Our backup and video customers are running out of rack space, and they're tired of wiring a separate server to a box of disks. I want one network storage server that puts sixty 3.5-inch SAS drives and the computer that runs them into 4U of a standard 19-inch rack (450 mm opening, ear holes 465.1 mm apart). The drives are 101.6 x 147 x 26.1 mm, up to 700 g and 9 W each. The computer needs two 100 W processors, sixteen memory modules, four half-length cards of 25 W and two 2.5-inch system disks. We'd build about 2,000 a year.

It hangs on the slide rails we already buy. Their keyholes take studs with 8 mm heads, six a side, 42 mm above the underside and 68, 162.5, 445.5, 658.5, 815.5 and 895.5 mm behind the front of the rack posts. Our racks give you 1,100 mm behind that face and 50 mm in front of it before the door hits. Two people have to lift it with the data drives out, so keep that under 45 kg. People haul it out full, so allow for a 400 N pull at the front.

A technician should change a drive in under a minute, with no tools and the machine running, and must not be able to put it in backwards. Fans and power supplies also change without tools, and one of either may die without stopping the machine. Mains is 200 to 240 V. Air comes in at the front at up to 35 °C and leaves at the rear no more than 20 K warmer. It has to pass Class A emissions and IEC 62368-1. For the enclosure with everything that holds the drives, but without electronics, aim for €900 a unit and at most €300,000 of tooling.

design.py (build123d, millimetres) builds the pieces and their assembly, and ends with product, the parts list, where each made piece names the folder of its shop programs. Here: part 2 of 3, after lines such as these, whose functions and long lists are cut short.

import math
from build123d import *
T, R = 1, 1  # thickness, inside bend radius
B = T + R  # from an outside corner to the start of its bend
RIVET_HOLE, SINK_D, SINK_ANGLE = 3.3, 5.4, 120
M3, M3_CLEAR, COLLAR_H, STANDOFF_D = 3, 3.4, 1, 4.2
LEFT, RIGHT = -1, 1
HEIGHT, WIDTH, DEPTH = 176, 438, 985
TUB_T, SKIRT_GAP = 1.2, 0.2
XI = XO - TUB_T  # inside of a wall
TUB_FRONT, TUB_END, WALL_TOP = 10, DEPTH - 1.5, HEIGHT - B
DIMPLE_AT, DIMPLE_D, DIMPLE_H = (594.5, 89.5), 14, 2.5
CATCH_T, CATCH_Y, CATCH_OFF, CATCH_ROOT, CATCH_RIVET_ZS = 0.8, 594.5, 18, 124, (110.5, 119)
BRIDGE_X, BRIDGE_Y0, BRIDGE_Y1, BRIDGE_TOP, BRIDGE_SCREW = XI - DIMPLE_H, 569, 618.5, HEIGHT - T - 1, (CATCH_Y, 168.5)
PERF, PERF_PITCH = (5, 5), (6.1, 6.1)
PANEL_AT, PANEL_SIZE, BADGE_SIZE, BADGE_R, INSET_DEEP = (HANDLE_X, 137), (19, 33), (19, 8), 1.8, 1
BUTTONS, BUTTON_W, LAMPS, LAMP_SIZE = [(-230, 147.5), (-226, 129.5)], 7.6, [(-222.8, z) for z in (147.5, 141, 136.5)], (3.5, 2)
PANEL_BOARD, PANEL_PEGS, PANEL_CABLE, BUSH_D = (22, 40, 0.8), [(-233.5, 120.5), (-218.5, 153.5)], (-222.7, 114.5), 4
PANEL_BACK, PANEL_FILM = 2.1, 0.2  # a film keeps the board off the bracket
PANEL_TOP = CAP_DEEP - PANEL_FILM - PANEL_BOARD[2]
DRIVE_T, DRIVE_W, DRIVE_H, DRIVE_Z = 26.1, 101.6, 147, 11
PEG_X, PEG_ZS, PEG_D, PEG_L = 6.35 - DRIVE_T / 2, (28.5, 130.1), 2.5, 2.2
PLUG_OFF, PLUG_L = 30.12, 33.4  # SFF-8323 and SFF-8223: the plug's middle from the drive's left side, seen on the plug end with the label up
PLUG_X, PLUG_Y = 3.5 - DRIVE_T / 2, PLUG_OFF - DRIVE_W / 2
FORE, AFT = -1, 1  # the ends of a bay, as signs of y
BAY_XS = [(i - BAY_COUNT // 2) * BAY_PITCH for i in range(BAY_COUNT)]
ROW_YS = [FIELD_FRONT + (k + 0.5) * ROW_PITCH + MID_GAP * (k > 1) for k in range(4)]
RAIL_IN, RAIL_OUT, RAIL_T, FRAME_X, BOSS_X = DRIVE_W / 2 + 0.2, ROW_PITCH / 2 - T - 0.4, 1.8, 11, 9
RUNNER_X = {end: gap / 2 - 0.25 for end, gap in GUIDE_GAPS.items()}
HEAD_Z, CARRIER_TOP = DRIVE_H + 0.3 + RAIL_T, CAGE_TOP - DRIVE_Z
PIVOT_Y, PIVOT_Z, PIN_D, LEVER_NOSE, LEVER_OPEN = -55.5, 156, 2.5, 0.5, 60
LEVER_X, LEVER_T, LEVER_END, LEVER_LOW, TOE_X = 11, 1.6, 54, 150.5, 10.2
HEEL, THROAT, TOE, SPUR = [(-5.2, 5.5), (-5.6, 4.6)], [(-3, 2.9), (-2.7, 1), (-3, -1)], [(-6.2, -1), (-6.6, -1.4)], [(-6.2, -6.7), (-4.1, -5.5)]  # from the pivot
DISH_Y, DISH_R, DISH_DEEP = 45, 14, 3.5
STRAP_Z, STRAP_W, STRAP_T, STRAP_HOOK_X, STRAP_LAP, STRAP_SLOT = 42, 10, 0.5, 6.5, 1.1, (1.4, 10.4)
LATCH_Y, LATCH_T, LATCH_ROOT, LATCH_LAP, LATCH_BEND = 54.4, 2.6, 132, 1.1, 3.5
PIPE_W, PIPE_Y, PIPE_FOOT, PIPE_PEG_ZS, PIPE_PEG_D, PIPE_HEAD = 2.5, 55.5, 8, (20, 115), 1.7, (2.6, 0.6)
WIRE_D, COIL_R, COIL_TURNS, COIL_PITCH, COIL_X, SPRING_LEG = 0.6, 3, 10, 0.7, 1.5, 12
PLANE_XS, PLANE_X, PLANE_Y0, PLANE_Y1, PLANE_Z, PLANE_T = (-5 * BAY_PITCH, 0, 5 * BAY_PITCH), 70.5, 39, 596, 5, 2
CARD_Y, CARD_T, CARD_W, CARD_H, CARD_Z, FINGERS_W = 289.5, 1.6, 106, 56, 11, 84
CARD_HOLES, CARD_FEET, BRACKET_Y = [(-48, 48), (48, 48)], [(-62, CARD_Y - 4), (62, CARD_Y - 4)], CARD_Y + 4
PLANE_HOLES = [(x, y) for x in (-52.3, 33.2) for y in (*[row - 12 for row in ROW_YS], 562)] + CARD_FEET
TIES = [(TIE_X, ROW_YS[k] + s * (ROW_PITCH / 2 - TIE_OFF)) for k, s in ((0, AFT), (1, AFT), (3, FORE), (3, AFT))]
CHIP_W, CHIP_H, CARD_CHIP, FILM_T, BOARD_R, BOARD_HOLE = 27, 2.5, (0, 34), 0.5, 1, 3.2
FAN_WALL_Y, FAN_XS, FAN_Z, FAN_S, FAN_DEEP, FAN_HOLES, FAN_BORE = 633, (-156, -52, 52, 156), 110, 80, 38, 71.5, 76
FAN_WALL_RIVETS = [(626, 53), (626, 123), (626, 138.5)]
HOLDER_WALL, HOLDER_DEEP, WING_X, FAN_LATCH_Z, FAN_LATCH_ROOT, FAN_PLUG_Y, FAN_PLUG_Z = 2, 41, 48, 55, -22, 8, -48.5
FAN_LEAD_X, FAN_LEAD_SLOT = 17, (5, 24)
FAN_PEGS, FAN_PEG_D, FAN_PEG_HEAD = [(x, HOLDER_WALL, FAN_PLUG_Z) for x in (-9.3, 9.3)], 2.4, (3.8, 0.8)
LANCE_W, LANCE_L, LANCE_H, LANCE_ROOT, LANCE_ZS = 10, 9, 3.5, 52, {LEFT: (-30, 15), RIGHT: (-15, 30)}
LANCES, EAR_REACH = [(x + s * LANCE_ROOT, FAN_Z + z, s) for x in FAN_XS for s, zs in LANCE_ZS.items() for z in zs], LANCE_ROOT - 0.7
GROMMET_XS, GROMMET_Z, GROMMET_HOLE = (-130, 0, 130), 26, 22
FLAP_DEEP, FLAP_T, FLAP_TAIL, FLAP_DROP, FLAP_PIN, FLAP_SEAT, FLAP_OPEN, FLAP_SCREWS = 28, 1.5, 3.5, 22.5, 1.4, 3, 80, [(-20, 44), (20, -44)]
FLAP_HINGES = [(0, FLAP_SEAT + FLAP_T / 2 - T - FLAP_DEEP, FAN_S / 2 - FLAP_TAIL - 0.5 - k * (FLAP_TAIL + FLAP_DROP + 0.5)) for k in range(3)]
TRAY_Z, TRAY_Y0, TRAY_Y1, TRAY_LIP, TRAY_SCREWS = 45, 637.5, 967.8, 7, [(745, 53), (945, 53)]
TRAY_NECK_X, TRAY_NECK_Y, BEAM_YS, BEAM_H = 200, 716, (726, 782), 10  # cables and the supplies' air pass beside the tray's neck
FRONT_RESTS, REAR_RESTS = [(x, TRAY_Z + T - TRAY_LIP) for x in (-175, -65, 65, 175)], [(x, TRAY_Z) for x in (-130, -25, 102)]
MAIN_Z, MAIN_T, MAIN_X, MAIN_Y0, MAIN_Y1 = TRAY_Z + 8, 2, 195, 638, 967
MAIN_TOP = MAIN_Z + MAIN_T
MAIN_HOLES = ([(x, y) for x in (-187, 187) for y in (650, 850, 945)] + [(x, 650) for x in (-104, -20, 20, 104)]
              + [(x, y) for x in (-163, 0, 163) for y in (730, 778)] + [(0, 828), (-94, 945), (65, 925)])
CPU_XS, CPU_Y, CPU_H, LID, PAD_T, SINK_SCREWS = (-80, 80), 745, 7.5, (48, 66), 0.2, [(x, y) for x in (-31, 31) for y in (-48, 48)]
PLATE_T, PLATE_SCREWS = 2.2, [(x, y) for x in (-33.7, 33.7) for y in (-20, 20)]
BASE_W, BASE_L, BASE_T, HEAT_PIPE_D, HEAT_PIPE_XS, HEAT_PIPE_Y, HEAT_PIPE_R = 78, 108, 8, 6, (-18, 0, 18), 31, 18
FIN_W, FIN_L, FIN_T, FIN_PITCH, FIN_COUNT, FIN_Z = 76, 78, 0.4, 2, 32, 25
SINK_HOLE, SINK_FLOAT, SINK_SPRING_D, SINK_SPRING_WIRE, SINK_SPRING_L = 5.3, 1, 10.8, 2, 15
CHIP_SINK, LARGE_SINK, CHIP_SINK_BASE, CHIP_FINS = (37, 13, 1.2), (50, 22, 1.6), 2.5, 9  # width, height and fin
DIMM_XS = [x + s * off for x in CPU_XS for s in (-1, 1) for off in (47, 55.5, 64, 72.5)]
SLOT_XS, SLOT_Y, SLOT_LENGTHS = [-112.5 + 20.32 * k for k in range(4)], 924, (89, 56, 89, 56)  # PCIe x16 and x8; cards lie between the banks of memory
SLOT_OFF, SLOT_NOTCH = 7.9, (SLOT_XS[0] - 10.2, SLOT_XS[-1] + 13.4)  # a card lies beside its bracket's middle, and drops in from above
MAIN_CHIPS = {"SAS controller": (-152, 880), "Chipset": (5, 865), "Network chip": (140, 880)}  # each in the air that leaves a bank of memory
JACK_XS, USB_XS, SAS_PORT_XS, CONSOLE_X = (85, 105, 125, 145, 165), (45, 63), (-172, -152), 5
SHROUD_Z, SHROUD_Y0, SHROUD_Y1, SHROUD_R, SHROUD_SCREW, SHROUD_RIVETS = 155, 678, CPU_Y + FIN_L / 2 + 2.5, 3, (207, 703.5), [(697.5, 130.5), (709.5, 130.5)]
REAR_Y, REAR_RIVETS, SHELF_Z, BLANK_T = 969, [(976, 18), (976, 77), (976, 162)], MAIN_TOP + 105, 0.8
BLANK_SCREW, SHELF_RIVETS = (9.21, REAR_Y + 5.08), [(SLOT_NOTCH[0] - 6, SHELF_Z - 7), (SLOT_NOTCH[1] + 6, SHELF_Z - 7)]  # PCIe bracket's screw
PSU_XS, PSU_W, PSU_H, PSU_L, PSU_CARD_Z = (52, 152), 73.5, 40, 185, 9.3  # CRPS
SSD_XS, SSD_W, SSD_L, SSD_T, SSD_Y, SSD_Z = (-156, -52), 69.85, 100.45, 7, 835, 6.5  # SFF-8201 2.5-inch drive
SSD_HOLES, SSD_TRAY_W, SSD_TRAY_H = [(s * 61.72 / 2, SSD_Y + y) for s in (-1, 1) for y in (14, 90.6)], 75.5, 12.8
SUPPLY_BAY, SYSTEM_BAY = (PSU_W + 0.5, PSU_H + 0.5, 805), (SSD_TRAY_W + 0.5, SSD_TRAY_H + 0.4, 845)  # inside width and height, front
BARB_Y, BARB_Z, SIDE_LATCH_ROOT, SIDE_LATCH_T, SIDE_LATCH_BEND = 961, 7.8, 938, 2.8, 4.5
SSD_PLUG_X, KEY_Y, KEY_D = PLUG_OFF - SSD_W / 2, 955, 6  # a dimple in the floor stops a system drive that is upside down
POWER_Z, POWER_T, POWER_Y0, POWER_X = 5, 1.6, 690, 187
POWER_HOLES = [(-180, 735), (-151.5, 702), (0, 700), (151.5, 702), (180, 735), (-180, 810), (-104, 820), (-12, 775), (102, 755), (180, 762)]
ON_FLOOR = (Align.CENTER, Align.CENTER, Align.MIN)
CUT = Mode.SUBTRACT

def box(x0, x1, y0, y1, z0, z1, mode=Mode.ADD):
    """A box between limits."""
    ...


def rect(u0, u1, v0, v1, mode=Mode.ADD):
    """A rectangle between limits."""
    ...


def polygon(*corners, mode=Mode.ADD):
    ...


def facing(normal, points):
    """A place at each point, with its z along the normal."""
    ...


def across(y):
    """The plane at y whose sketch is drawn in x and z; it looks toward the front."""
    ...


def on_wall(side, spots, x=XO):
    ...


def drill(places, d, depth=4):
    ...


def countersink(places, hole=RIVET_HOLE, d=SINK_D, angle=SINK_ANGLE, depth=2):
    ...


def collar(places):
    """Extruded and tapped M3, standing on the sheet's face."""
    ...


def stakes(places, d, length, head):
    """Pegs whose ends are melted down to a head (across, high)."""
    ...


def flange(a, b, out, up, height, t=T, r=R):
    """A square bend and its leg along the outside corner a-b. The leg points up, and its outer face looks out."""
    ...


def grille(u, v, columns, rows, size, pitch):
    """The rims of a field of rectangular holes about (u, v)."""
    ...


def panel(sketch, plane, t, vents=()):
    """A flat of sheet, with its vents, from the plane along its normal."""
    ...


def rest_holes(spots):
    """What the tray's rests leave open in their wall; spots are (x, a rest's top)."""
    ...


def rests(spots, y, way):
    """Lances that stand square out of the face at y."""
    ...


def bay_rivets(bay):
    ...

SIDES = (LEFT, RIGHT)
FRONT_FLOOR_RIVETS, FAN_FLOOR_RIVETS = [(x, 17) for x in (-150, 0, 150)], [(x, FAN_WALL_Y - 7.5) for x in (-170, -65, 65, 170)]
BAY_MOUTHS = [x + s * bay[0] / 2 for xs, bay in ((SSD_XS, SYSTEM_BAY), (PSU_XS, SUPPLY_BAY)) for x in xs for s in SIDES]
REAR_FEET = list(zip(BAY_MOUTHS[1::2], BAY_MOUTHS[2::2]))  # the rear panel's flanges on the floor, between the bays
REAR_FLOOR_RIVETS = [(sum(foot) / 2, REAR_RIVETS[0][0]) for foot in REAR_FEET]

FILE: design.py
def make_carrier_frame():
    web, back, top, out = RAIL_T / 2, RAIL_IN + RAIL_T, CARRIER_TOP, RAIL_OUT - RAIL_T
    with BuildPart() as frame:
        with BuildSketch(Plane.YZ):  # it springs open for the drive, and the strap keeps it shut
            rect(-back, back, 0, HEAD_Z)
            rect(-RAIL_IN, RAIL_IN, 0, HEAD_Z - RAIL_T, CUT)
        extrude(amount=FRAME_X, both=True, taper=0.5)
        with BuildPart():  # runners, between the guides' lips, with lead-ins at their tips
            for s, end, high in ((FORE, PIVOT_Z - 3.6, PIVOT_Z), (AFT, LATCH_ROOT, LATCH_ROOT)):
                with BuildSketch(Plane.YZ):
                    polygon(*[(s * y, z) for y, z in ((out - 0.4, 0), (RAIL_OUT - 1.2, 0), (RAIL_OUT, 6), (RAIL_OUT, end), (out, end), (out, 6))])
                extrude(amount=RUNNER_X[s], both=True, taper=0.5)
                with BuildSketch(Plane.YZ):
                    rect(s * (RAIL_IN + 1), s * (RAIL_OUT - 1.5), 0, high)
                extrude(amount=web, both=True)
            with BuildSketch(Plane.XZ):
                for s in SIDES:
                    polygon((s * 0.5, 0), (s * 4.2, 0), (s * 4.2, 10))
            extrude(amount=RAIL_OUT, both=True, mode=CUT)
        box(-web, web, -RAIL_IN - 1, PIVOT_Y + 8, HEAD_Z - 1, PIVOT_Z)
        with BuildSketch(Plane.YZ):
            with Locations((PIVOT_Y, PIVOT_Z)):
                Circle(PIN_D / 2 + 1.2)
        extrude(amount=BOSS_X, both=True, taper=0.5)
        hook, tip = top - DISH_DEEP + 0.6, LEVER_END - LATCH_LAP
        with BuildSketch(Plane.YZ, mode=Mode.PRIVATE) as leaf:  # latch: a leaf with a ramped hook over the lever's tip
            rect(LATCH_Y, LATCH_Y + LATCH_T, LATCH_ROOT - 1, top)
        with BuildSketch(Plane.YZ, mode=Mode.PRIVATE) as barb:
            polygon((LATCH_Y + 1, hook), (LATCH_Y + 1, top - 0.2), (LATCH_Y + 0.2, top - 0.2), (tip, hook + 0.5), (tip, hook))
        for outline, reach in ((leaf, BOSS_X), (barb, RUNNER_X[AFT])):
            for x in (-reach, web - 0.3):
                extrude(outline.sketch, abs(x), dir=(x, 0, 0), taper=0.5)
        with BuildSketch(Plane.YZ):  # the leaf's root
            rect(RAIL_IN + 1, RAIL_OUT - 1, LATCH_ROOT - 2.4, LATCH_ROOT - 0.1)
        extrude(amount=-BOSS_X, taper=0.5)
        drill(facing((1, 0, 0), [(0, PIVOT_Y, PIVOT_Z)]), PIN_D - 0.02, BOSS_X)
        drill(facing((1, 0, 0), [(0, PIPE_Y, z) for z in PIPE_PEG_ZS]), PIPE_PEG_D + 0.15, web)
        with Locations((STRAP_HOOK_X + STRAP_T / 2, 0, STRAP_Z)):
            Box(STRAP_SLOT[0], 2 * RAIL_OUT, STRAP_SLOT[1], mode=CUT)
        for s in (FORE, AFT):
            with Locations(*facing((0, -s, 0), [(PEG_X, s * (RAIL_IN + 0.5), z) for z in PEG_ZS])):
                Cylinder(PEG_D / 2, PEG_L + 0.5, align=ON_FLOOR)
    return frame.part


def make_carrier_strap():
    """Lies across the drive's lid and hooks into both rails, so that their pegs stay in the drive."""
    t, (low, high) = STRAP_T, (STRAP_Z - STRAP_W / 2, STRAP_Z + STRAP_W / 2)
    x, y = DRIVE_T / 2 + 0.1 + t, RAIL_IN + RAIL_T + t
    with BuildPart() as strap:
        box(x - t, x, 2 * t - y, y - 2 * t, low, high)
        for s in (FORE, AFT):
            flange((x, s * y, low), (x, s * y, high), (0, s, 0), (-1, 0, 0), x - STRAP_HOOK_X - 2 * t, t, t)
            flange((STRAP_HOOK_X, s * y, low), (STRAP_HOOK_X, s * y, high), (-1, 0, 0), (0, -s, 0), t + STRAP_LAP, t, t)
    return strap.part


def make_carrier_lever():
    """Shutting it, the toes draw the drive onto its plug; opening it, the heels lift it off, until the spurs stop on the frame."""
    top, under, nose, side = CARRIER_TOP, CARRIER_TOP - LEVER_T, PIVOT_Y - LEVER_NOSE, LEVER_X - LEVER_T
    with BuildPart() as lever:
        box(-LEVER_X, LEVER_X, PIVOT_Y - 10, LEVER_END, under, top)
        chamfer(lever.edges().filter_by(Axis.Y).group_by(Axis.Z)[-1], 0.5)
        box(-side, side, PIVOT_Y - 10, nose, under, top, CUT)
        for radius, mode in ((DISH_R + LEVER_T, Mode.ADD), (DISH_R, CUT)):  # finger dish, open toward the latch
            with BuildPart(mode=mode):
                with BuildSketch(Plane.XY.offset(top - DISH_DEEP + DISH_R)):
                    with Locations((0, DISH_Y)):
                        Circle(radius)
                        rect(0, radius, 0, LEVER_END - DISH_Y)
                        rect(0, radius, -radius, LEVER_END - DISH_Y, Mode.INTERSECT)
                revolve(axis=Axis((0, 0, top - DISH_DEEP + DISH_R), (0, 1, 0)), revolution_arc=180)
                box(-side - 0.9, side + 0.9, 0, LEVER_END, LEVER_LOW, top, Mode.INTERSECT)
        with BuildSketch(Plane.XY.offset(under)):  # cheeks
            for s in SIDES:
                rect(s * side, s * LEVER_X, PIVOT_Y - 10, LEVER_END + 1)
        extrude(amount=LEVER_LOW - 2 - under, taper=0.5)
        with BuildSketch(Plane.YZ):
            polygon(*[(PIVOT_Y + y, PIVOT_Z + z) for y, z in HEEL + THROAT + TOE + SPUR], (LEVER_END - 12, LEVER_LOW), (LEVER_END, LEVER_LOW + 4), (LEVER_END, top))
        extrude(amount=LEVER_X + 1, both=True, mode=Mode.INTERSECT)
        with BuildSketch(Plane.XY.offset(under)):  # lands on the frame
            rect(-3, 3, 30, 31.2)
        extrude(amount=HEAD_Z + 0.3 - under, taper=0.5)
        drill(facing((1, 0, 0), [(0, PIVOT_Y, PIVOT_Z)]), PIN_D + 0.2, LEVER_X)
    return lever.part


def spring_legs():
    """Root and tip of the leg under the lever, and of the leg on the frame."""
    legs = []
    for x, reach, sign in ((COIL_X + (COIL_TURNS + 0.5) * COIL_PITCH, CARRIER_TOP - LEVER_T - PIVOT_Z, 1), (COIL_X, PIVOT_Z - HEAD_Z, -1)):
        lean = math.asin((reach - WIRE_D / 2) / math.hypot(SPRING_LEG, COIL_R)) - math.atan2(COIL_R, SPRING_LEG)
        root = Vector(x, PIVOT_Y - COIL_R * math.sin(lean), PIVOT_Z + sign * COIL_R * math.cos(lean))
        legs.append((root, root + Vector(0, math.cos(lean), sign * math.sin(lean)) * SPRING_LEG))
    return legs


def make_lever_spring():
    """The coil is drawn as the ring that it fills"""
    (upper, _), (lower, _) = spring_legs()
    with BuildPart() as spring:
        with BuildSketch(Plane.YZ.offset(lower.X - WIRE_D / 2 - 0.02)):
            with Locations((PIVOT_Y, PIVOT_Z)):
                Circle(COIL_R + WIRE_D / 2 + 0.02)
                Circle(COIL_R - WIRE_D / 2 - 0.02, mode=CUT)
        extrude(amount=upper.X - lower.X + WIRE_D + 0.04)
        for root, tip in spring_legs():
            with Locations(*facing(tip - root, [root])):
                Cylinder(WIRE_D / 2, SPRING_LEG, align=ON_FLOOR)
    return spring.part


def make_light_pipe(head=PIPE_HEAD):
    with BuildPart() as pipe:
        box(RAIL_T / 2, RAIL_T / 2 + PIPE_W, PIPE_Y - PIPE_W / 2, PIPE_Y + PIPE_W / 2, PIPE_FOOT, CARRIER_TOP)
        stakes(facing((-1, 0, 0), [(RAIL_T / 2, PIPE_Y, z) for z in PIPE_PEG_ZS]), PIPE_PEG_D, RAIL_T, head)
    return pipe.part


def make_drive():
    with BuildPart() as drive:
        Box(DRIVE_T, DRIVE_W, DRIVE_H, align=ON_FLOOR)
        box(-DRIVE_T / 2, PLUG_X + 3.6, PLUG_Y - 23, PLUG_Y + 23, 0, 5.5, CUT)
        box(PLUG_X - 0.6, PLUG_X + 0.6, PLUG_Y - PLUG_L / 2, PLUG_Y + PLUG_L / 2, 0.3, 5.5)
        drill(facing((0, 1, 0), [(PEG_X, s * DRIVE_W / 2, z) for s in (-1, 1) for z in PEG_ZS]), 2.8)
    return drive.part


def make_socket(length, width, height, slot_l, slot_w, slot_deep, funnel):
    """A card-edge socket along x that opens upward."""
    with BuildPart() as socket:
        Box(length, width, height, align=ON_FLOOR)
        box(-slot_l / 2, slot_l / 2, -slot_w / 2, slot_w / 2, height - slot_deep, height, CUT)
        with BuildSketch(Plane.XY.offset(height - funnel)):
            Rectangle(slot_l, slot_w)
        extrude(amount=funnel, taper=-45, mode=CUT)
    return socket.part


def make_board(corners, t, holes):
    """holes: {diameter: places}."""
    with BuildPart() as board:
        with BuildSketch() as outline:
            polygon(*corners)
            fillet(outline.vertices(), BOARD_R)
            for d, places in holes.items():
                with Locations(*places):
                    Circle(d / 2, mode=CUT)
        extrude(amount=t)
    return board.part

def corners(x0, x1, y0, y1):
    return [(x0, y0), (x1, y0), (x1, y1), (x0, y1)]


PSU_FRONT = REAR_Y + T - PSU_L
PLANE_OUTLINE, MAIN_OUTLINE = corners(-PLANE_X, PLANE_X, PLANE_Y0, PLANE_Y1), corners(-MAIN_X, MAIN_X, MAIN_Y0, MAIN_Y1)
PANEL_OUTLINE = corners(-PANEL_AT[0] - PANEL_BOARD[0] / 2, -PANEL_AT[0] + PANEL_BOARD[0] / 2, PANEL_AT[1] - PANEL_BOARD[1] / 2, PANEL_AT[1] + PANEL_BOARD[1] / 2)
POWER_OUTLINE = [(-POWER_X, POWER_Y0), (POWER_X, POWER_Y0), (POWER_X, PSU_FRONT - 1), (0, PSU_FRONT - 1), (0, SSD_Y - 1), (-POWER_X, SSD_Y - 1)]
CARD_OUTLINE = [(-FINGERS_W / 2, 0), (FINGERS_W / 2, 0), (FINGERS_W / 2, 9), (CARD_W / 2, 9), (CARD_W / 2, CARD_H), (-CARD_W / 2, CARD_H), (-CARD_W / 2, 9), (-FINGERS_W / 2, 9)]


def make_backplane():
    return make_board(PLANE_OUTLINE, PLANE_T, {BOARD_HOLE: PLANE_HOLES, 5.2: TIES})


def make_expander_card():
    return make_board(CARD_OUTLINE, CARD_T, {BOARD_HOLE: CARD_HOLES})


def make_mainboard():
    return make_board(MAIN_OUTLINE, MAIN_T, {BOARD_HOLE: MAIN_HOLES + [(x + dx, CPU_Y + dy) for x in CPU_XS for dx, dy in PLATE_SCREWS]})


def make_power_board():
    return make_board(POWER_OUTLINE, POWER_T, {BOARD_HOLE: POWER_HOLES})


def make_panel_board():
    return make_board(PANEL_OUTLINE, PANEL_BOARD[2], {2: PANEL_PEGS})


def make_panel_film():
    return make_board(PANEL_OUTLINE, PANEL_FILM, {})


def make_floor_film():
    return make_board(PLANE_OUTLINE, FILM_T, {5.2: PLANE_HOLES + TIES})


def make_expander_bracket():
    """A frame that stands on the backplane, carries the card, and is its handle."""
    foot, x = PLANE_Z + PLANE_T, 68
    with BuildPart() as bracket:
        with BuildSketch(across(BRACKET_Y + T)):
            rect(-x, x, foot + B, 170 - B)
            rect(13 - x, x - 13, foot, CARD_Z + 40, CUT)
            rect(13 - x, x - 13, CARD_Z + CARD_H, 142, CUT)
            with Locations(*[(u, CARD_Z + v) for u, v in CARD_HOLES]):
                Circle(STANDOFF_D / 2, mode=CUT)
            with Locations(*[(u, 155) for u in BAY_XS[5:10]]):
                Rectangle(5, 10, mode=CUT)
        extrude(amount=T)
        flange((-x, BRACKET_Y + T, 170), (x, BRACKET_Y + T, 170), (0, 0, 1), (0, -1, 0), 5.5)
        for s in SIDES:
            flange((s * x, BRACKET_Y + T, foot), (s * (x - 13), BRACKET_Y + T, foot), (0, 0, -1), (0, -1, 0), 14)
        drill([(*p, foot) for p in CARD_FEET], M3_CLEAR, 2)
    return bracket.part


def make_chip():
    with BuildPart() as chip:
        Box(CHIP_W, CHIP_W, CHIP_H - 1, align=ON_FLOOR)
        Box(CHIP_W - 4, CHIP_W - 4, CHIP_H, align=ON_FLOOR)
    return chip.part


def make_chip_sink(width, height, fin):
    with BuildPart() as sink:
        with BuildSketch(Plane.XZ):
            rect(-width / 2, width / 2, 0, CHIP_SINK_BASE)
            with GridLocations((width - fin) / (CHIP_FINS - 1), 0, CHIP_FINS, 1):
                rect(-fin / 2, fin / 2, 0, height)
        extrude(amount=width / 2, both=True)
    return sink.part


BRIDGE_COLLARS = [p for s in SIDES for p in facing((-s, 0, 0), [(s * (XI - T), *BRIDGE_SCREW), (s * (BRIDGE_X - T), *DIMPLE_AT)])]


def make_seam_bridge():
    """Carries the gasket under the seam of the covers; its legs stop the catches' leaves. It is unscrewed to reach the backplanes' plugs."""
    x, top, y0, y1 = BRIDGE_X, BRIDGE_TOP, BRIDGE_Y0 + B + 1, BRIDGE_Y1 - B - 1
    with BuildPart() as bridge:
        box(B - x, x - B, BRIDGE_Y0 + B, BRIDGE_Y1 - B, top - T, top)
        for y, out in ((BRIDGE_Y0, -1), (BRIDGE_Y1, 1)):
            flange((B + 1 - x, y, top), (x - B - 1, y, top), (0, out, 0), (0, 0, -1), 14)
        with BuildSketch(mode=Mode.PRIVATE) as leg:
            rect(CATCH_Y + 8, y1, top - 9, top - B)
            rect(CATCH_Y + 8, CATCH_Y + 15, DIMPLE_AT[1] - 7, top - B)
            rect(CATCH_Y - 7, CATCH_Y + 8, DIMPLE_AT[1] - 7, top - 20)
        for s in SIDES:
            for a, b, high in ((y0, CATCH_Y - 8, 9), (CATCH_Y + 8, y1, B)):
                flange((s * x, a, top), (s * x, b, top), (s, 0, 0), (0, 0, -1), high)
            panel(leg.sketch, Plane.YZ.offset(min(s * x, s * (x - T))), T)
            box(s * (x - B), s * (XI - B), CATCH_Y - 6, CATCH_Y + 6, top - T, top)
            flange((s * XI, CATCH_Y - 6, top), (s * XI, CATCH_Y + 6, top), (s, 0, 0), (0, 0, -1), 12)
        collar(BRIDGE_COLLARS)
    return bridge.part


FLAP_SINKS = facing((0, 1, 0), [(x + dx, FAN_WALL_Y, FAN_Z + z) for x in FAN_XS for dx, z in FLAP_SCREWS])


def make_fan_wall():
    y, top, x = FAN_WALL_Y, HEIGHT - T, XI - B
    with BuildPart() as wall:
        with BuildSketch(across(y)):
            rect(-x, x, TUB_T + B, top - B)
            with Locations(*[(u, FAN_Z) for u in FAN_XS]):
                with GridLocations(11.25, 11.25, 7, 7):  # finger guard
                    Rectangle(10, 10, mode=CUT)
                with Locations((0, FAN_LATCH_Z - 2)):
                    Rectangle(10.5, 5, mode=CUT)
            with Locations(*[(u, GROMMET_Z) for u in GROMMET_XS]):
                Circle(GROMMET_HOLE / 2, mode=CUT)
            with Locations(*[(u - s * LANCE_L / 2, z) for u, z, s in LANCES]):
                Rectangle(LANCE_L, LANCE_W, mode=CUT)
            rest_holes(FRONT_RESTS)
        extrude(amount=T)
        rests(FRONT_RESTS, y, 1)
        countersink(FLAP_SINKS)
        with BuildPart():  # the fan holders' wings slide under these
            for u, z, s in LANCES:
                with BuildSketch(Plane.XY.offset(z)):
                    run, lap = LANCE_L - LANCE_H * (math.sqrt(2) - 1), T * math.tan(math.pi / 8) / 2
                    polygon(*[(u - s * a, y + b) for a, b in ((-lap, 0), (LANCE_H - lap, LANCE_H), (run, LANCE_H), (run, LANCE_H - T), (LANCE_H + lap, LANCE_H - T), (lap, -T), (-lap, -T))])
                extrude(amount=LANCE_W / 2, both=True)
        flange((1 - x, y, TUB_T), (x - 1, y, TUB_T), (0, 0, -1), (0, -1, 0), 14)
        drill([(*p, TUB_T) for p in FAN_FLOOR_RIVETS], RIVET_HOLE)
        flange((1 - x, y, top), (x - 1, y, top), (0, 0, 1), (0, -1, 0), 14)
        for s in SIDES:
            flange((s * XI, y, 5), (s * XI, y, 144), (s, 0, 0), (0, -1, 0), 13)
            drill(on_wall(s, FAN_WALL_RIVETS, XI), RIVET_HOLE, 1.5)
    return wall.part


def make_flap_frame():
    """A duct before a fan's seat, in the holder's coordinates. Each flap shuts on two ribs, and its tail stops on their tops."""
    front, slant = -T - FLAP_DEEP, math.radians(FLAP_OPEN)
    with BuildPart() as frame:
        with BuildSketch(across(-T)):
            with Locations(*FLAP_SCREWS):
                Circle(3)
        extrude(amount=9, taper=0.5)
        for wall, mode in ((HOLDER_WALL, Mode.ADD), (0, CUT)):
            with BuildSketch(across(front)):
                Rectangle(FAN_S + 2 * wall, FAN_S + 2 * wall)
            extrude(amount=-FLAP_DEEP, taper=-0.5, mode=mode)
        for s in SIDES:
            with BuildSketch(Plane.YZ.offset(s * (FAN_S / 2 - 2))):
                with Locations(*[hinge[1:] for hinge in FLAP_HINGES]):
                    ends = (-FLAP_T / 2, -FLAP_T / 2 - FLAP_SEAT)
                    polygon(*[(y, -(FLAP_T / 2 + 0.02 + y * math.cos(slant)) / math.sin(slant)) for y in ends], *[(y, -18) for y in ends[::-1]])
            extrude(amount=3, dir=(s, 0, 0))
        drill(facing((1, 0, 0), FLAP_HINGES), FLAP_PIN + 0.3, FAN_S)
        drill(facing((0, 1, 0), [(x, -T, z) for x, z in FLAP_SCREWS]), 2.4, 7.6)
    return frame.part


def make_flap():
    """It hangs from its pins on the x axis, and is bowed to put them into the frame."""
    with BuildPart() as flap:
        box(0.4 - FAN_S / 2, FAN_S / 2 - 0.4, -FLAP_T / 2, FLAP_T / 2, -FLAP_DROP, FLAP_TAIL)
        Cylinder(FLAP_PIN / 2, FAN_S + 2 * HOLDER_WALL, rotation=(0, 90, 0))
    return flap.part


FAN_SCREWS = [(s * FAN_HOLES / 2, k * FAN_HOLES / 2) for s in (-1, 1) for k in (-1, 1)]


def make_fan_holder(head=FAN_PEG_HEAD):
    """A cup round the fan's axis y; y = 0 is the fan wall."""
    inside, rim, floor = FAN_S + 2, 0.1, HOLDER_DEEP - HOLDER_WALL
    edge = inside / 2 + HOLDER_WALL
    with BuildPart() as holder:
        with BuildSketch(across(rim)):  # wings, with lead-ins at their lower ends
            polygon(*[(s * x, z) for s in SIDES for x, z in ((WING_X - 3, -38), (WING_X, -32), (WING_X, 38))[::s]])
        extrude(amount=HOLDER_WALL - rim, dir=(0, 1, 0))
        with BuildSketch(Plane.YZ):
            polygon((1, -38), (HOLDER_WALL, -38), (HOLDER_WALL, -32))
        extrude(amount=WING_X, both=True, mode=CUT)
        with BuildSketch(across(rim)):
            RectangleRounded(2 * edge, 2 * edge, 5)
        extrude(amount=rim - HOLDER_DEEP, taper=1)
        with BuildSketch(across(rim)):  # ears that land on the upper lances; latch leaf; tab for the plug
            for s, zs in LANCE_ZS.items():
                rect(0, s * EAR_REACH, zs[1] + LANCE_W / 2, edge - 1)
            rect(FAN_LATCH_ROOT - 10, FAN_LATCH_ROOT, 0, FAN_LATCH_Z + 7)
            rect(FAN_LATCH_ROOT, 6, FAN_LATCH_Z - 5, FAN_LATCH_Z + 7)
            rect(-12, 12, 0, FAN_PLUG_Z - 3.5)
        extrude(amount=rim - HOLDER_WALL)
        with BuildSketch(across(HOLDER_WALL)):  # the handle, which also holds the leaf's root
            rect(FAN_LATCH_ROOT - 2.2, FAN_LATCH_ROOT, edge - 1.4, FAN_LATCH_Z + 7)
        extrude(amount=-28, taper=0.5)
        with BuildSketch(across(rim)):
            RectangleRounded(inside, inside, 3)
        extrude(amount=rim - floor, taper=1, mode=CUT)
        with BuildSketch(across(rim)):  # the fan's lead leaves here
            with Locations((FAN_LEAD_X, -edge)):
                Rectangle(FAN_LEAD_SLOT[0], 8)
        extrude(amount=-FAN_LEAD_SLOT[1], taper=1, mode=CUT)
        with BuildSketch(across(HOLDER_DEEP)):  # finger guard
            for outer in (38, 29, 20):
                Circle(outer)
                Circle(outer - 7.2, mode=CUT)
            for angle in (45, 135):
                Rectangle(2 * FAN_BORE, 2, rotation=angle, mode=CUT)
            with Locations(*FAN_SCREWS):
                Circle(2.5)
        extrude(amount=HOLDER_WALL, mode=CUT)
        with BuildSketch(Plane.YZ):
            polygon((rim, FAN_LATCH_Z - 4), (rim, FAN_LATCH_Z), (-1.3, FAN_LATCH_Z), (-1.3, FAN_LATCH_Z - 1))
        extrude(amount=3, both=True)
        with BuildSketch(across(HOLDER_WALL)):
            rect(-6, 6, FAN_LATCH_Z + 5, FAN_LATCH_Z + 7)
        extrude(amount=-8, taper=1)
        stakes(facing((0, 1, 0), FAN_PEGS), FAN_PEG_D, 3, head)
    return holder.part


def make_fan_frame():
    """The outlet face is z = 0."""
    with BuildPart() as frame:
        with BuildSketch(Plane.XY, Plane.XY.offset(FAN_DEEP - 6)):
            RectangleRounded(FAN_S, FAN_S, 4)
            with Locations(*FAN_SCREWS):
                Circle(2.15, mode=CUT)
        extrude(amount=6)
        Cylinder(FAN_S / 2 - 0.2, FAN_DEEP, align=ON_FLOOR)
        Cylinder(FAN_BORE / 2, FAN_DEEP, align=ON_FLOOR, mode=CUT)
        Cylinder(18, 4, align=ON_FLOOR)
        for angle in (45, 135):
            Box(FAN_BORE + 1, 3, 4, rotation=(0, 0, angle), align=ON_FLOOR)
    return frame.part


def make_fan_rotor():
    with BuildPart() as rotor:
        with Locations((0, 0, 21)):
            with PolarLocations(27, 5):
                Box(21, 34, 1.5, rotation=(50, 0, 0))
            Cylinder(FAN_BORE / 2 - 1, FAN_DEEP, mode=Mode.INTERSECT)
        with Locations((0, 0, 4.4)):
            Cylinder(18, FAN_DEEP - 5.4, align=ON_FLOOR)
    return rotor.part


def make_fan_plug():
    """In the holder's coordinates; its mouth looks down."""
    mouth = FAN_PLUG_Z - 3.5
    with BuildPart() as plug:
        box(-7, 7, HOLDER_WALL, FAN_PLUG_Y + 4.5, mouth, FAN_PLUG_Z + 4.5)
        box(-12, 12, HOLDER_WALL, HOLDER_WALL + 3, mouth, FAN_PLUG_Z + 3.5)
        drill(facing((0, 1, 0), FAN_PEGS), FAN_PEG_D + 0.2, 3)
        box(-5.1, 5.1, FAN_PLUG_Y - 2.6, FAN_PLUG_Y + 2.6, mouth, mouth + 5, CUT)
        with BuildSketch(Plane.XY.offset(mouth)):
            rect(-6.4, 6.4, FAN_PLUG_Y - 3.9, FAN_PLUG_Y + 3.9)
        extrude(amount=1.3, taper=45, mode=CUT)
    return plug.part


def make_fan_header():
    with BuildPart() as header:
        Box(10, 5, FAN_Z + FAN_PLUG_Z + 0.7 - MAIN_TOP, align=ON_FLOOR)
        chamfer(header.faces().sort_by(Axis.Z)[-1].edges(), 0.8)
    return header.part


def make_grommet(hole, t, lip, rim):
    """About the middle of its sheet, with a rim on each side."""
    with BuildPart() as grommet:
        Cylinder(hole / 2 + lip, t + 2 * rim)
        Cylinder(hole / 2 + lip, t, mode=CUT)
        Cylinder(hole / 2, t)
        Cylinder(hole / 2 - max(lip, 0.5), t + 2 * rim, mode=CUT)
    return grommet.part


TRAY_COLLARS = [p for s in SIDES for p in facing((-s, 0, 0), [(s * (XI - T), y, z) for y, z in TRAY_SCREWS])]


def make_board_tray():
    """Its rear lip holds the tongues of the cards' brackets against the rear panel."""
    top, neck = TRAY_Z + T, TRAY_NECK_X
    with BuildPart() as tray:
        with BuildSketch(Plane.XY.offset(TRAY_Z)):
            rect(B - neck, neck - B, TRAY_Y0 + B, TRAY_NECK_Y)
            rect(B - XI, XI - B, TRAY_NECK_Y, TRAY_Y1 - B)
            with Locations(*MAIN_HOLES):
                Circle(STANDOFF_D / 2, mode=CUT)
        extrude(amount=T)
        flange((B + 1 - neck, TRAY_Y0, top), (neck - B - 1, TRAY_Y0, top), (0, -1, 0), (0, 0, -1), TRAY_LIP)
        flange((B + 1 - XI, TRAY_Y1, TRAY_Z), (XI - B - 1, TRAY_Y1, TRAY_Z), (0, 1, 0), (0, 0, 1), TRAY_LIP)
        for s in SIDES:
            flange((s * neck, TRAY_Y0 + B + 1, top), (s * neck, TRAY_NECK_Y - 3, top), (s, 0, 0), (0, 0, -1), TRAY_LIP)
            flange((s * XI, TRAY_NECK_Y, TRAY_Z), (s * XI, TRAY_Y1 - B - 1, TRAY_Z), (s, 0, 0), (0, 0, 1), 14)
        collar(TRAY_COLLARS)
    return tray.part


def make_tray_beam():
    """A hat section under the tray, across the memory and the processors."""
    x, low = XI - B, TRAY_Z - BEAM_H
    with BuildPart() as beam:
        box(-x, x, BEAM_YS[0] + B, BEAM_YS[1] - B, low, low + T)
        for y, out in zip(BEAM_YS, (FORE, AFT)):
            flange((-x, y, low), (x, y, low), (0, out, 0), (0, 0, 1), BEAM_H - B)
            flange((-x, y - out * T, TRAY_Z), (x, y - out * T, TRAY_Z), (0, 0, 1), (0, out, 0), BEAM_YS[0] + T - TRAY_NECK_Y)
    return beam.part


def make_cpu_socket():
    """LGA 3647 with its bolster frame and four M4 posts."""
    with BuildPart() as socket:
        Box(BASE_W, BASE_L, 5, align=ON_FLOOR)
        with Locations(*SINK_SCREWS):
            Cylinder(4, CPU_H - 1, align=ON_FLOOR)
        box(-28.35, 28.35, -38.1, 38.1, 3, 5, CUT)
        drill([(*p, CPU_H) for p in SINK_SCREWS], 4, CPU_H - 0.5)
        with Locations(*[(*p, 5) for p in PLATE_SCREWS]):
            CounterBoreHole(M3_CLEAR / 2, 3, 3)
    return socket.part


def make_backplate():
    """Under the board, screwed to the bolster frame; the window clears the capacitors."""
    with BuildPart() as plate:
        with BuildSketch():
            RectangleRounded(BASE_W, BASE_L, 4)
            RectangleRounded(40, 36, 4, mode=CUT)
            with Locations(*PLATE_SCREWS):
                Circle(M3 / 2, mode=CUT)
        extrude(amount=PLATE_T)
    return plate.part


def make_processor():
    with BuildPart() as processor:
        box(-28.25, 28.25, -38, 38, 3, 4.5)
        box(-LID[0] / 2, LID[0] / 2, -LID[1] / 2, LID[1] / 2, 4.5, CPU_H - PAD_T)
    return processor.part


def make_sink_base():
    with BuildPart() as base:
        with BuildSketch(Plane.XZ):
            rect(-BASE_W / 2, BASE_W / 2, 0, BASE_T)
            with Locations(*[(x, BASE_T - 1) for x in HEAT_PIPE_XS]):
                Circle(HEAT_PIPE_D / 2 + 0.03, mode=CUT)
                Rectangle(HEAT_PIPE_D + 0.06, 2, align=(Align.CENTER, Align.MIN), mode=CUT)
        extrude(amount=BASE_L / 2, both=True)
        drill([(*p, 0) for p in SINK_SCREWS], SINK_HOLE, BASE_T)
    return base.part


def make_heat_pipe():
    low, high = BASE_T - 1, FIN_Z + FIN_COUNT * FIN_PITCH + 2
    with BuildPart() as pipe:
        with BuildLine():
            FilletPolyline((0, -HEAT_PIPE_Y, high), (0, -HEAT_PIPE_Y, low), (0, HEAT_PIPE_Y, low), (0, HEAT_PIPE_Y, high), radius=HEAT_PIPE_R)
        with BuildSketch(Plane.XY.offset(high)):
            with Locations((0, -HEAT_PIPE_Y)):
                Circle(HEAT_PIPE_D / 2)
        sweep()
    return pipe.part


FIN_HOLES, FIN_HOLE_D = [(x, s * HEAT_PIPE_Y) for x in HEAT_PIPE_XS for s in (-1, 1)], HEAT_PIPE_D + 0.06


def make_fin_stack():
    high = (FIN_COUNT - 1) * FIN_PITCH + FIN_T
    with BuildPart() as fins:
        with BuildSketch(Plane.XZ):
            rect(-FIN_W / 2, FIN_W / 2, 0, high)
            with Locations(*[(0, k * FIN_PITCH) for k in range(FIN_COUNT - 1)]):
                rect(FIN_T - FIN_W / 2, FIN_W / 2 - FIN_T, FIN_T, FIN_PITCH, CUT)
        extrude(amount=FIN_L / 2, both=True)
        with Locations(*FIN_HOLES):
            Cylinder(FIN_HOLE_D / 2 + FIN_T, high, align=ON_FLOOR)
            Cylinder(FIN_HOLE_D / 2, high, align=ON_FLOOR, mode=CUT)
    return fins.part


def make_sink_screw():
    """z = 0 is its shoulder, on the socket's post; the step inside the spring limits the sink's float."""
    length = 1 + BASE_T + SINK_SPRING_L
    with BuildPart() as screw:
        Cylinder(2.5, length, align=ON_FLOOR)
        with Locations((0, 0, -5)):
            Cylinder(2, 5, align=ON_FLOOR)
        with Locations((0, 0, length)):
            Cylinder(5.75, 3.5, align=ON_FLOOR)
        with Locations((0, 0, 1 + BASE_T + SINK_FLOAT)):
            Cylinder(3.25, SINK_SPRING_L - SINK_FLOAT, align=ON_FLOOR)
        with BuildSketch(Plane.XY.offset(length + 3.5)):
            RegularPolygon(1.5, 6, major_radius=False)
        extrude(amount=-2, mode=CUT)
    return screw.part

def make_sink_spring():
    """The coil is drawn as the ring that it fills"""
    with BuildPart() as spring:
        with BuildSketch():
            Circle(SINK_SPRING_D / 2)
            Circle(SINK_SPRING_D / 2 - SINK_SPRING_WIRE, mode=CUT)
        extrude(amount=SINK_SPRING_L)
    return spring.part


def make_memory_module():
    """DDR4 DIMM."""
    with BuildPart() as module:
        Box(133.35, 1.4, 31.25, align=ON_FLOOR)
        with Locations((0, 0, 18)), GridLocations(13.5, 0, 9, 1):
            Box(10, 3.6, 20)
    return module.part


def make_air_shroud():
    """Its lip shuts the way under the cover, and its wall leaves the air only the fins and the memory."""
    x, bend = XI - 0.6, SHROUD_R + T
    with BuildPart() as shroud:
        box(-x, x, SHROUD_Y0 + bend, SHROUD_Y1 - bend, SHROUD_Z, SHROUD_Z + T)
        flange((-x, SHROUD_Y0, SHROUD_Z), (x, SHROUD_Y0, SHROUD_Z), (0, -1, 0), (0, 0, 1), HEIGHT - T - 0.5 - SHROUD_Z, T, SHROUD_R)
        drill([(s * SHROUD_SCREW[0], SHROUD_SCREW[1], SHROUD_Z) for s in SIDES], M3_CLEAR)
        flange((-x, SHROUD_Y1, SHROUD_Z + T), (x, SHROUD_Y1, SHROUD_Z + T), (0, 1, 0), (0, 0, -1), bend, T, SHROUD_R)
        fins = MAIN_TOP + CPU_H + FIN_Z
        with BuildSketch(across(SHROUD_Y1)):
            rect(-x, x, MAIN_TOP + 7, SHROUD_Z + T - bend)
            for u in CPU_XS:
                rect(u - 78, u + 78, MAIN_TOP, MAIN_TOP + 37, CUT)  # over the memory
                rect(u - 41, u + 41, fins - 15, fins + 10)
                rect(u - FIN_W / 2, u + FIN_W / 2, fins, SHROUD_Z - 6, CUT)
            rect(-4, 4, MAIN_TOP, MAIN_TOP + 37, CUT)
        extrude(amount=T)
    return shroud.part


SHROUD_MIDDLE = (SHROUD_RIVETS[0][0] + SHROUD_RIVETS[1][0]) / 2
SHROUD_COLLAR = facing((0, 0, -1), [(SHROUD_SCREW[0], 0, SHROUD_Z - T)])


def make_shroud_bracket():
    """Drawn for the right wall, about its middle in y."""
    with BuildPart() as bracket:
        box(SHROUD_SCREW[0] - 6, XI - B, -11, 11, SHROUD_Z - T, SHROUD_Z)
        flange((XI, -11, SHROUD_Z), (XI, 11, SHROUD_Z), (1, 0, 0), (0, 0, -1), 30)
        drill(on_wall(RIGHT, [(y - SHROUD_MIDDLE, z) for y, z in SHROUD_RIVETS], XI), RIVET_HOLE)
        collar(SHROUD_COLLAR)
    return bracket.part


# Ports: width, height, depth, then the mouth's width, height and depth
JACK, USB, SAS_PORT, CONSOLE = (16, 13.5, 21, 11.9, 6.9, 14), (14.5, 7, 14, 12.5, 5.1, 9), (14, 13, 30, 11, 10, 22), (31, 12.5, 14, 17, 8.4, 6)
PORTS = [(x, size) for xs, size in ((JACK_XS, JACK), (USB_XS, USB), (SAS_PORT_XS, SAS_PORT), ((CONSOLE_X,), CONSOLE)) for x in xs]


def make_port(size):
    """Its mouth is y = 0 and looks toward +y."""
    w, h, deep, mouth_w, mouth_h, mouth_deep = size
    with BuildPart() as port:
        box(-w / 2, w / 2, -deep, 0, 0, h)
        box(-mouth_w / 2, mouth_w / 2, -mouth_deep, 0, h - 1 - mouth_h, h - 1, CUT)
        if size == JACK:  # steps for the plug's latch
            box(-3.15, 3.15, -mouth_deep, 0, h - 2.6 - mouth_h, h - 2, CUT)
            box(-2, 2, -mouth_deep, 0, h - 4.4 - mouth_h, h - 2, CUT)
        if size == CONSOLE:  # 4-40 inserts for the plug's screws
            drill(facing((0, 1, 0), [(s * 12.5, 0, h - 1 - mouth_h / 2) for s in SIDES]), 2.8, 5)
    return port.part


SHELF_SINKS = facing((0, -1, 0), [(x, REAR_Y, z) for x, z in SHELF_RIVETS])


def make_rear_panel():
    x, top = XI - B, HEIGHT - T
    with BuildPart() as rear:
        for x0, x1 in ((1 - x, SLOT_NOTCH[0]), (SLOT_NOTCH[1], x - 1)):
            flange((x0, REAR_Y, top), (x1, REAR_Y, top), (0, 0, 1), (0, 1, 0), TUB_END - REAR_Y)
        for s in SIDES:
            flange((s * XI, REAR_Y, 4), (s * XI, REAR_Y, top - B - 1), (s, 0, 0), (0, 1, 0), TUB_END - REAR_Y)
            drill(on_wall(s, REAR_RIVETS, XI), RIVET_HOLE, 2)
        for x0, x1 in REAR_FEET:
            flange((x0, REAR_Y, TUB_T), (x1, REAR_Y, TUB_T), (0, 0, -1), (0, 1, 0), TUB_END - REAR_Y)
        drill([(*p, TUB_T) for p in REAR_FLOOR_RIVETS], RIVET_HOLE, 2)
        rests(REAR_RESTS, REAR_Y, -1)
        with BuildSketch(mode=Mode.PRIVATE) as face:
            rect(-x, x, TUB_T, top - B)
            for xs, (width, height, _) in ((PSU_XS, SUPPLY_BAY), (SSD_XS, SYSTEM_BAY)):
                with Locations(*[(u, TUB_T) for u in xs]):
                    Rectangle(width, 2 * height, mode=CUT)
            rect(BAY_MOUTHS[0], BAY_MOUTHS[-1], TUB_T, TUB_T + B, CUT)
            rest_holes(REAR_RESTS)
            for u, (w, h, *_) in PORTS:
                with Locations((u, MAIN_TOP + h / 2)):
                    Rectangle(w + 0.4, h + 0.4, mode=CUT)
            with Locations(*[(u, 0) for u in SLOT_XS]):
                rect(-6, 6, MAIN_TOP + 5, SHELF_Z - 14, CUT)
            rect(*SLOT_NOTCH, SHELF_Z - 1.2, top, CUT)
        panel(face.sketch, across(REAR_Y + T), T, [*grille(-171.5, 120.5, 12, 15, PERF, PERF_PITCH), *grille(97, 120.5, 36, 15, PERF, PERF_PITCH)])
        countersink(SHELF_SINKS)
    return rear.part


SHELF_COLLARS = facing((0, 0, -1), [(x + BLANK_SCREW[0], BLANK_SCREW[1], SHELF_Z - T) for x in SLOT_XS])


def make_slot_shelf():
    x0, x1, y = SHELF_RIVETS[0][0] - 6, SHELF_RIVETS[1][0] + 6, REAR_Y + T
    with BuildPart() as shelf:
        box(x0, x1, y + B, TUB_END - B, SHELF_Z - T, SHELF_Z)
        flange((x0, TUB_END, SHELF_Z - T), (x1, TUB_END, SHELF_Z - T), (0, 1, 0), (0, 0, 1), HEIGHT - 2 * T - SHELF_Z)  # closes the notch above the brackets
        box(SLOT_NOTCH[0] + 0.5, SLOT_NOTCH[1] - 0.5, y, y + B, SHELF_Z - T, SHELF_Z)
        for a, b in ((x0, SLOT_NOTCH[0] - 0.7), (SLOT_NOTCH[1] + 0.7, x1)):
            flange((a, y, SHELF_Z), (b, y, SHELF_Z), (0, -1, 0), (0, 0, -1), 13)
        drill(facing((0, 1, 0), [(x, y, z) for x, z in SHELF_RIVETS]), RIVET_HOLE, 2)
        collar(SHELF_COLLARS)
    return shelf.part


def make_slot_blank():
    """PCIe full-height bracket, 120 x 18.42, with its tab set over to the card's side; vented."""
    half, top, bend, tab = 18.42 / 2, SHELF_Z + BLANK_T, 2 * BLANK_T, (-6.67, 12.38)
    with BuildPart() as blank:
        with BuildSketch(mode=Mode.PRIVATE) as face:
            rect(-half, half, top - 112, top - 6)
            rect(tab[0], half, top - 6, top - 5)
            rect(*tab, top - 5, top - bend)
            rect(-5.1, 5.1, top - 120, top - 112)
        panel(face.sketch, across(REAR_Y), BLANK_T, grille(0, MAIN_TOP + 48, 2, 13, PERF, PERF_PITCH))
        flange((tab[0], REAR_Y - BLANK_T, top), (tab[1], REAR_Y - BLANK_T, top), (0, 0, 1), (0, 1, 0), 11.43, BLANK_T, BLANK_T)
        drill([(*BLANK_SCREW, top)], M3_CLEAR, 2)
    return blank.part


def make_bay(bay):
    """A hat section on the tub's floor, with the seat of a side latch."""
    width, height, front = bay
    x, top = width / 2 + T, TUB_T + height + T
    with BuildPart() as hat:
        box(B - x, x - B, front, REAR_Y, top - T, top)
        for s in SIDES:
            flange((s * x, front, top), (s * x, REAR_Y, top), (s, 0, 0), (0, 0, -1), top - TUB_T - B)
            flange((s * (x - T), front, TUB_T), (s * (x - T), REAR_Y, TUB_T), (0, 0, -1), (s, 0, 0), 12)
        drill([(*p, TUB_T) for p in bay_rivets(bay)], RIVET_HOLE, 2)
        box(x - T, x, BARB_Y - 6, BARB_Y + 0.7, BARB_Z - 2.6, BARB_Z + 2.6, CUT)
    return hat.part


def make_supply():
    """CRPS module with its card edge, fan, handle, C14 inlet and the cord's bail, folded down; in its place along y and z."""
    x, back, top = PSU_W / 2, REAR_Y + T, TUB_T + PSU_H
    with BuildPart() as supply:
        box(-x, x, PSU_FRONT, back, TUB_T, top)
        with BuildSketch(Plane.YZ):
            z = TUB_T + PSU_CARD_Z
            polygon((PSU_FRONT, z - 0.8), (PSU_FRONT, z + 0.8), (PSU_FRONT - 10.5, z + 0.8), (PSU_FRONT - 11.5, z + 0.4), (PSU_FRONT - 11.5, z - 0.4), (PSU_FRONT - 10.5, z - 0.8))
        extrude(amount=32, both=True)
        with BuildSketch(across(back)):
            with Locations((-16, top - PSU_H / 2)):
                Circle(18)
                Circle(9, mode=CUT)
        extrude(amount=3, mode=CUT)
        with BuildSketch(across(back)) as inlet:
            rect(7, 31.25, 19, 35.3)
            chamfer(inlet.vertices().group_by(Axis.Y)[-1], 4)
            with Locations((12.1, 25.2), (26.1, 25.2), (19.1, 29.2)):
                Rectangle(2, 4, mode=CUT)
        extrude(amount=17, mode=CUT)
        box(2.2, 4.2, back, TUB_END, 6, top - 5)
        box(2.2, 4.2, back, TUB_END - 3, 9, top - 8, CUT)
        with BuildLine(across(back + 1.5)):
            FilletPolyline((5.6, 27, 1.6), (5.6, 27), (5.6, 14), (32.6, 14), (32.6, 27), (32.6, 27, 1.6), radius=1.2)
        with BuildSketch(across(back - 0.1)):
            with Locations((5.6, 27)):
                Circle(0.7)
        sweep()
        box(x - 6, x, SIDE_LATCH_ROOT, back, BARB_Z - 5, BARB_Z + 5, CUT)
    return supply.part


def make_supply_latch():
    x = PSU_W / 2
    with BuildPart() as latch:
        box(x - 0.8, x, SIDE_LATCH_ROOT + 0.1, TUB_END - 0.5, BARB_Z - 4, BARB_Z + 4)
        with BuildSketch(Plane.XY.offset(BARB_Z)):
            polygon((x, BARB_Y - 5), (x + 1.2, BARB_Y), (x, BARB_Y))
        extrude(amount=2, both=True)
    return latch.part


def make_system_drive():
    with BuildPart() as drive:
        box(-SSD_W / 2, SSD_W / 2, SSD_Y, SSD_Y + SSD_L, SSD_Z, SSD_Z + SSD_T)
        with Locations((SSD_PLUG_X, SSD_Y, SSD_Z)):
            box(-23, 23, 0, 5.5, 0, 6.5, CUT)
            box(-PLUG_L / 2, PLUG_L / 2, 0.3, 5.5, 2.9, 4.1)
        drill([(*p, SSD_Z) for p in SSD_HOLES], M3, 4.5)
    return drive.part


def make_system_tray():
    x, wall, low, top = SSD_TRAY_W / 2, 2, TUB_T, TUB_T + SSD_TRAY_H
    with BuildPart() as tray:
        with BuildSketch(Plane.XY.offset(SSD_Z - wall)):
            rect(-x, x, SSD_Y + 7, REAR_Y)
            rect(x - 7, x, SIDE_LATCH_ROOT, DEPTH, CUT)
        extrude(amount=wall)
        with BuildSketch(Plane.XY.offset(SSD_Z)) as walls:
            rect(-x, wall - x, SSD_Y + 7, REAR_Y + 4)
            rect(x - wall, x, SSD_Y + 7, SIDE_LATCH_ROOT)
            rect(x - SIDE_LATCH_T, x, SIDE_LATCH_ROOT - 2, DEPTH)
            rect(-x, x - 7, REAR_Y - 1, REAR_Y + 1)
            rect(x - 24, x - 24 + wall, REAR_Y, DEPTH)  # the latch is pinched against this fin, and the tray drawn out by both
        extrude(amount=top - SSD_Z, taper=0.5)
        extrude(walls.sketch, low - SSD_Z, taper=0.5)
        with BuildSketch(Plane.XY.offset(SSD_Z)):  # stops on the rear panel
            rect(-x - 2, 1 - x, REAR_Y + T, REAR_Y + T + 2)
        extrude(amount=top - SSD_Z - 1, taper=0.5)
        with BuildSketch(Plane.XY.offset(SSD_Z)):
            polygon((x - 0.5, BARB_Y - 5), (x, BARB_Y - 5), (x + 1.2, BARB_Y), (x - 0.5, BARB_Y))
        extrude(amount=3)
        countersink(facing((0, 0, -1), [(*p, SSD_Z - wall) for p in SSD_HOLES]), depth=wall)
    return tray.part


def make_edge_socket(length, width, deep, slot_l, slot_w, slot_deep, middle, lip=0):
    """A socket that lies on the board and opens toward +y at y = 0, with its slot so high over the board."""
    with BuildPart() as socket:
        add(Location((0, -deep, middle), (-90, 0, 0)) * make_socket(length, width, deep, slot_l, slot_w, slot_deep, 1.3))
        box(-length / 2, length / 2, -deep, -lip, 0, middle - width / 2 + 0.1)
    return socket.part


def make_rivet(grip, dome=False):
    """Blind rivet 3.2, as set."""
    sink = (SINK_D - RIVET_HOLE) / 2 / math.tan(math.radians(SINK_ANGLE / 2))
    head = [(0.9, 0.9), (2.2, 0.7), (3.1, 0.2), (3.1, 0), (1.6, 0)] if dome else [(0.9, 0), (SINK_D / 2, 0), (RIVET_HOLE / 2, -sink), (1.6, -sink)]
    with BuildPart() as rivet:
        with BuildSketch(Plane.XZ):
            polygon((0, -0.6), (0.9, -0.6), *head, (1.6, -grip), (2.3, -grip), (2.3, -grip - 1.2), (1.5, -grip - 2.6), (0, -grip - 2.6))
        revolve(axis=Axis.Z)
    return rivet.part


def make_screw(d, length, head_d, head_h, sunk=False):
    """Pan or countersunk screw with a cross recess."""
    top = 0 if sunk else head_h
    head = [(head_d / 2, 0), (d / 2, -head_h)] if sunk else [(0.29 * head_d, head_h), (head_d / 2, 0.45 * head_h), (head_d / 2, 0), (d / 2, 0)]
    with BuildPart() as screw:
        with BuildSketch(Plane.XZ):
            polygon((0, top), *head, (d / 2, 0.12 * d - length), (0.38 * d, -length), (0, -length))
        revolve(axis=Axis.Z)
        with Locations((0, 0, top)):
            for angle in (0, 90):
                Box(0.8 * d, 0.2 * d, 0.6 * d, rotation=(0, 0, angle), mode=CUT)
    return screw.part


def make_standoff(length):
    """Self-clinching; without its head and groove"""
    with BuildPart() as standoff:
        with BuildSketch():
            Circle(STANDOFF_D / 2)
            Circle(M3 / 2, mode=CUT)
        extrude(amount=length)
    return standoff.part


def make_pin():
    with BuildPart() as pin:
        Cylinder(PIN_D / 2, 2 * LEVER_X, align=ON_FLOOR)
        chamfer(pin.edges().filter_by(GeomType.CIRCLE), 0.25)
    return pin.part


def make_switch_body():
    with BuildPart() as body:
        Box(6, 6, 2.3, align=ON_FLOOR)
        with Locations((0, 0, 2.3)):
            Cylinder(1.85, 2.4, mode=CUT)
    return body.part


def make_switch_plunger():
    with BuildPart() as plunger:
        with Locations((0, 0, 1.4)):
            Cylinder(1.75, 1.7, align=ON_FLOOR)
    return plunger.part


if __name__ == "__main__":
    def at(x=0, y=0, z=0, turn=0):
        return Location((x, y, z), (0, 0, turn))

    def upright(y):
        """For a flat piece drawn in x and z, with its top toward the front."""
        return across(y).location

    def both_walls(y):
        return [at(y=y, turn=180), at(y=y)]

    def copies(piece, places):
        return [place * piece for place in places]

    bays = [at(x, y, DRIVE_Z) for y in ROW_YS for x in BAY_XS]
    planes, cards = [at(x) for x in PLANE_XS], [at(x, 0, CARD_Z) * upright(CARD_Y) for x in PLANE_XS]
    fans = [at(x, FAN_WALL_Y, FAN_Z) for x in FAN_XS]
    fan_seats = [p * upright(HOLDER_DEEP - HOLDER_WALL) for p in fans]
    flaps = [p * Location(hinge, (FLAP_OPEN, 0, 0)) for p in fans for hinge in FLAP_HINGES]
    cpus = [at(x, CPU_Y, MAIN_TOP) for x in CPU_XS]
    sinks = [p * at(z=CPU_H) for p in cpus]
    chips = [p * at(*CARD_CHIP, CARD_T) for p in cards] + [at(*p, MAIN_TOP) for p in MAIN_CHIPS.values()]
    dimms = [at(x, CPU_Y, MAIN_TOP, 90) for x in DIMM_XS]
    switches = [upright(PANEL_TOP) * at(*p) for p in BUTTONS]
